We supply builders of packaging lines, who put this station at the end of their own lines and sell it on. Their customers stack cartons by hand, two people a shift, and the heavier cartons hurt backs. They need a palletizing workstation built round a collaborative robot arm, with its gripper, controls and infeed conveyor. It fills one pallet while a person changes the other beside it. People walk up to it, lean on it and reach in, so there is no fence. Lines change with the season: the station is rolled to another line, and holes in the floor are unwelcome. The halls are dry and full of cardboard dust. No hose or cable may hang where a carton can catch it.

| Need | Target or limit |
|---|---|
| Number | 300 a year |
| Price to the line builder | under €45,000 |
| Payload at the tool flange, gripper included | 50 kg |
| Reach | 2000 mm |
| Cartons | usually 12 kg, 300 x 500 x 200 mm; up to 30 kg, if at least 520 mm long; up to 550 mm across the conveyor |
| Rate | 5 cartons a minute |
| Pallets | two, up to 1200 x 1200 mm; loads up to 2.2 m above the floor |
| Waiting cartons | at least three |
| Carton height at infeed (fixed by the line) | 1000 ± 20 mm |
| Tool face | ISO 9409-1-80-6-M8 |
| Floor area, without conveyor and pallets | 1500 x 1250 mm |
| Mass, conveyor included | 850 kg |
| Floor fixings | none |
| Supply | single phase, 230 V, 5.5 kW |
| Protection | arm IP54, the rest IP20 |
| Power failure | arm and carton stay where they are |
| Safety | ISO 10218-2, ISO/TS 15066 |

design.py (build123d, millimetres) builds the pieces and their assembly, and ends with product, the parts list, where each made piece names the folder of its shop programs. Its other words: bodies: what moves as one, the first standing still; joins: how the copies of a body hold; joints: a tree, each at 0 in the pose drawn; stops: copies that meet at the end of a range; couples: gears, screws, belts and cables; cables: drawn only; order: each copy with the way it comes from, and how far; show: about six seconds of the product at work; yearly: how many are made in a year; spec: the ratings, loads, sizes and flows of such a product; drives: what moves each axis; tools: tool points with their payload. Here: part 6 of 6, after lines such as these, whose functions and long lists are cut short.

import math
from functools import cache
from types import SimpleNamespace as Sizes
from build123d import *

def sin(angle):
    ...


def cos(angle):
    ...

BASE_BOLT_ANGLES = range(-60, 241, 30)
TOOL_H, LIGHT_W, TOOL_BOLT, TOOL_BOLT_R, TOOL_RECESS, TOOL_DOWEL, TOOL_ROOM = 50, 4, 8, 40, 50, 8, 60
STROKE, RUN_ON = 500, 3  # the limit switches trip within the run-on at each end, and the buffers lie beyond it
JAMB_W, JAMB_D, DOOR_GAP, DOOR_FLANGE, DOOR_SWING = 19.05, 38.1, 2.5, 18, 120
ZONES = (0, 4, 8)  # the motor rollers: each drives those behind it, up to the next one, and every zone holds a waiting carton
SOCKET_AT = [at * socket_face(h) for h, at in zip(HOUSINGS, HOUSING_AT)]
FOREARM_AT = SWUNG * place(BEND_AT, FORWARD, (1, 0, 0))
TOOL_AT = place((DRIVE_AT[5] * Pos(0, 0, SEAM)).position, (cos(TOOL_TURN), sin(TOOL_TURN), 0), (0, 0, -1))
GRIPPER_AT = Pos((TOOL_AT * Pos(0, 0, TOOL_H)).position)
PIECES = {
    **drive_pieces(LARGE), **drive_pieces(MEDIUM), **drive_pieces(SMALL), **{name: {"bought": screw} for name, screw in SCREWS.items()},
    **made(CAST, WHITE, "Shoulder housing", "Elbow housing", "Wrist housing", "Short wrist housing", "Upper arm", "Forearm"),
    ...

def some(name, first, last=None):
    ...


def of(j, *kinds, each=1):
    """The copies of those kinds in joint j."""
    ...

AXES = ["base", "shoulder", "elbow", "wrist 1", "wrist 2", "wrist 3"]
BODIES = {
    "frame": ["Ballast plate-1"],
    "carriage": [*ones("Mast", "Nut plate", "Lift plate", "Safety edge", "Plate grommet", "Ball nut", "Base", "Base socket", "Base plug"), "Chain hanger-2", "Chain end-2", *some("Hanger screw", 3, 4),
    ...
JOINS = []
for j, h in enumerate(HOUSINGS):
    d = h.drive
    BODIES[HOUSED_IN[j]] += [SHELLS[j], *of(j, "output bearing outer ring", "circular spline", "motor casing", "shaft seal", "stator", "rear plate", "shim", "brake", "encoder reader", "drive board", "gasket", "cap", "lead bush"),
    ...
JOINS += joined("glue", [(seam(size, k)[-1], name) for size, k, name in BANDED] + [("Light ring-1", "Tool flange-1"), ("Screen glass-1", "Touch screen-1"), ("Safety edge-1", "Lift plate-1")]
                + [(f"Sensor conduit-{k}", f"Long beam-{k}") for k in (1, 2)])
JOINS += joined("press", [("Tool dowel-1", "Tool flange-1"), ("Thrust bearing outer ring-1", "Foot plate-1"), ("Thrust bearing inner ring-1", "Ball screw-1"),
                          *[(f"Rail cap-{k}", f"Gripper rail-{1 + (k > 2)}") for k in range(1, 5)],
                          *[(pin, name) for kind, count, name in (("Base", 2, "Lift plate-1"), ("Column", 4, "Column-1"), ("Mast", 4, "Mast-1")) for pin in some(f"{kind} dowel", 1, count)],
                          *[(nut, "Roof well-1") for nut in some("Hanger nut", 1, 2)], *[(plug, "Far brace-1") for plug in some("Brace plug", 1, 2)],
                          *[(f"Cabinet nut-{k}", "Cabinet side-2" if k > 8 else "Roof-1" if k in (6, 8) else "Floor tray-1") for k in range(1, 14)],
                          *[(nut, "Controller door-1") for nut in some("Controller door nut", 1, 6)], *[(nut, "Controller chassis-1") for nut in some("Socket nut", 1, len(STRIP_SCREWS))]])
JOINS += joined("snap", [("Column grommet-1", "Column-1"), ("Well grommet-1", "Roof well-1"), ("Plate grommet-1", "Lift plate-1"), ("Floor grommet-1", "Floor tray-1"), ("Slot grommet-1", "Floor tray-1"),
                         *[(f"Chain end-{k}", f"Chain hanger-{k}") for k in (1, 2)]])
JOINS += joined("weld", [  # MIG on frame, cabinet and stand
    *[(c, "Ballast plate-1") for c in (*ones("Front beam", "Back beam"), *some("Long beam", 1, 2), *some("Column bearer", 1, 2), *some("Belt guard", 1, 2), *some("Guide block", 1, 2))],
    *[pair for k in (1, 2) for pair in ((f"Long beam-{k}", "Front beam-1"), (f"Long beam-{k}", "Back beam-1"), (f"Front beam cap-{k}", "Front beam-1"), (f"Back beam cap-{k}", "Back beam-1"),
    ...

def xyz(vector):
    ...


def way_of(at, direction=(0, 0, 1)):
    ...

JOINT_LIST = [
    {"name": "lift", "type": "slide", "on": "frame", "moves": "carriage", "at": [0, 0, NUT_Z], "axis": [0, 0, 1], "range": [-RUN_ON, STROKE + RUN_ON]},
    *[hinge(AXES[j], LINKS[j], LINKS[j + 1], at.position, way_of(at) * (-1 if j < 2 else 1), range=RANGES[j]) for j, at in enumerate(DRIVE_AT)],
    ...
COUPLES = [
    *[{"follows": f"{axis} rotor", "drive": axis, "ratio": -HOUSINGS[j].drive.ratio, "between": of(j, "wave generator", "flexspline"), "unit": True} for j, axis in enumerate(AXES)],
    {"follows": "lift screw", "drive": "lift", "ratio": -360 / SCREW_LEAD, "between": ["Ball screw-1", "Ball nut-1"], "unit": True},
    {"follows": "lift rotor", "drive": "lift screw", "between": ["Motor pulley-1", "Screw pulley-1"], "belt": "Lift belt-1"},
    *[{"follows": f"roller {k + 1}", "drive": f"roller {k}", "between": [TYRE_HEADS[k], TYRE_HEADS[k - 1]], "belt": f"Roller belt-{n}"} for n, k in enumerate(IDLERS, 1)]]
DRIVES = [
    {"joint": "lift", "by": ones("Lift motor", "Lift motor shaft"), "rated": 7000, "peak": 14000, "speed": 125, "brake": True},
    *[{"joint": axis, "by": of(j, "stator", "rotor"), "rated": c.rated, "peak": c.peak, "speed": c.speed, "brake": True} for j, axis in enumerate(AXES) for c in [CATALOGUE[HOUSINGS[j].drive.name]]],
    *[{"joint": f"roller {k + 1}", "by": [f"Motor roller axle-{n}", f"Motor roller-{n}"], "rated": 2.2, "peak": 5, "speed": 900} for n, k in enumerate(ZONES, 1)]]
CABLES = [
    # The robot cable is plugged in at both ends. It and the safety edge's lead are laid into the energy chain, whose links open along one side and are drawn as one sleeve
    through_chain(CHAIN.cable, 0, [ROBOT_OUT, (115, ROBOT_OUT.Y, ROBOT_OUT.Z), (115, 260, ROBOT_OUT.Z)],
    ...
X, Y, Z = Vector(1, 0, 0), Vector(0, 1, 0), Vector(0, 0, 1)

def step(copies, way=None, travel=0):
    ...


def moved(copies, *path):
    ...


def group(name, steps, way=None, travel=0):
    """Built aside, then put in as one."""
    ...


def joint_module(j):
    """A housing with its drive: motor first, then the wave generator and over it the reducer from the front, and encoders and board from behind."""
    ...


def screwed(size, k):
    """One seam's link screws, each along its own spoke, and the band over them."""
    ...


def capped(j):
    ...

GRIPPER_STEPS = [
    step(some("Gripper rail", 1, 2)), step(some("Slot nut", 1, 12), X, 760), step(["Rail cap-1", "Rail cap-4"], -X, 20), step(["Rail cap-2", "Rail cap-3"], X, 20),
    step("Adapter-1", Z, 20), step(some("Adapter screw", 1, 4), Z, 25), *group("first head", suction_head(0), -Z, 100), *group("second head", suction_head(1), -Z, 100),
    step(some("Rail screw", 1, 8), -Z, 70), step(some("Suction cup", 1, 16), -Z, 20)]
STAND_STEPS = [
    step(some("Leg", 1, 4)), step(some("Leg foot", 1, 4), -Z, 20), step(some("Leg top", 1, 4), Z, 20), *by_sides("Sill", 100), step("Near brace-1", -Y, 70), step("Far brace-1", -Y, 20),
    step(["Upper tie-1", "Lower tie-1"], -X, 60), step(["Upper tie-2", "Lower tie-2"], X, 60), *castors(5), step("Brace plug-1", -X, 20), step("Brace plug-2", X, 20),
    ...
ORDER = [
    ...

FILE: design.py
    *group("turret", [*joint_module(0), *group("foot", [step("Base-1"), step(of(0, "dowel"), Z, 30)], -Z, 30), step(some("Base web washer", 1, 12), -Z, 60), step(some("Base web screw", 1, 12), -Z, 90),
                      step("Base socket-1", -Y, 60), step(some("Base socket screw", 1, 4), -Y, 50)], Z, 30),
    *[moved(f"Base screw-{k + 1}", 45 * Z, 260 * Vector(cos(a), sin(a))) for k, a in enumerate(BASE_BOLT_ANGLES)], step("Base plug-1", -Y, 40),
    *group("shoulder", [*joint_module(1), *capped(1)], way_of(SOCKET_AT[0]), 40), *screwed("Large", 0),
    step("Upper arm-1", way_of(SOCKET_AT[1]), 40), *screwed("Large", 1),
    *group("elbow", joint_module(2), -way_of(SOCKET_AT[2]), 40), *screwed("Medium", 0),
    step("Forearm-1", way_of(FOREARM_AT), 40), *screwed("Medium", 1),
    *[s for j in (3, 4, 5) for s in (*group(AXES[j], joint_module(j), -way_of(SOCKET_AT[j]), 30), *screwed("Small", j - 3))],
    *group("tool flange", [step("Tool flange-1"), step("Light ring-1", Z, 30), step("Tool socket-1", way_of(TOOL_AT, X), 25), step("Tool dowel-1", -Z, 20)], -Z, 30), *screwed("Small", 3),
    *[s for j in (0, 2, 3, 4, 5) for s in capped(j)],
    *group("gripper", GRIPPER_STEPS, -Z, 30), step(some("Tool screw", 1, 6), -Z, 40),
    *group("conveyor", STAND_STEPS, -X, 100), step("Carton-1", Z, 50)]

PICK, PICK_LIFT = {"base": -96.95, "shoulder": -2.93, "elbow": 25.11, "wrist 1": -28.05, "wrist 2": 0, "wrist 3": -96.95}, 100
SHOW = [
    {"move": {"lift": 200, "base": -45, "shoulder": 14, "elbow": -6, "wrist 1": 20, "wrist 2": 20, "wrist 3": -45}, "seconds": 1},
    {"move": {**PICK, "lift": 300}, "seconds": 1}, {"move": {"lift": PICK_LIFT}, "seconds": 0.8},
    {"move": {"lift": STROKE, "carton.slide": STROKE - PICK_LIFT}, "seconds": 1.3},
    {"move": {"base": PICK["base"] + 90, "carton.turn": 90, **{f"roller {k + 1}": 720 for k in ZONES}}, "seconds": 1.4}, {"move": {"lift": PICK_LIFT, "carton.slide": 0}, "seconds": 1.2}]
GRAMS = 1000 * (165 + 450 + 103 + 12 + 12)

product = {
    "name": "Cobot palletizing workstation",
    "yearly": 300,
    "pieces": PIECES, "bodies": BODIES, "joins": JOINS, "joints": JOINT_LIST, "couples": COUPLES, "drives": DRIVES,
    "stops": [{"joint": "lift", "at": -RUN_ON, "between": ["Nut plate-1", "Buffer-1"]}, {"joint": "lift", "at": STROKE + RUN_ON, "between": ["Nut plate-1", "Top buffer-1"]},
              {"joint": "door", "at": 0, "between": ["Door-1", "Door catch-1"]}, {"joint": "door", "at": DOOR_SWING, "between": ["Hinge eye-1", "Hinge pin-1"]}],
    # At the flange: the gripper's 12.5 kg count toward it. A head takes a carton of up to 19 kg, centred under its eight cups. For a heavier one, up to 37.5 kg, both heads
    # are turned end for end and slid in to 136 from the middle, where all sixteen cups land on a carton 525 long.
    # The cups' valves stay shut until they touch, so each head's chamber (0.8 l) waits at -80 kPa: the cups have -50 kPa at once, and the lift starts at -60 kPa, 0.7 s later.
    # A cup then pulls with 100 N. Sixteen hold 37.5 kg with 610 N of side grip and 51 N m against peeling; a ramped stop asks 115 N and 12 N m, and the brakes alone 460 N and 46 N m.
    "tools": [{"on": "Tool flange-1", "at": xyz(GRIPPER_AT.position), "payload_kg": 50}],
    "cables": CABLES, "order": ORDER, "show": SHOW,
    # IP54 is the arm's; the cabinet and the controller are vented, IP20
    "spec": {"grams": GRAMS, "volts": 230, "watts": 5500, "ip": 54, "mates": [["Tool flange-1", f"PCD {2 * TOOL_BOLT_R}"]]},
}
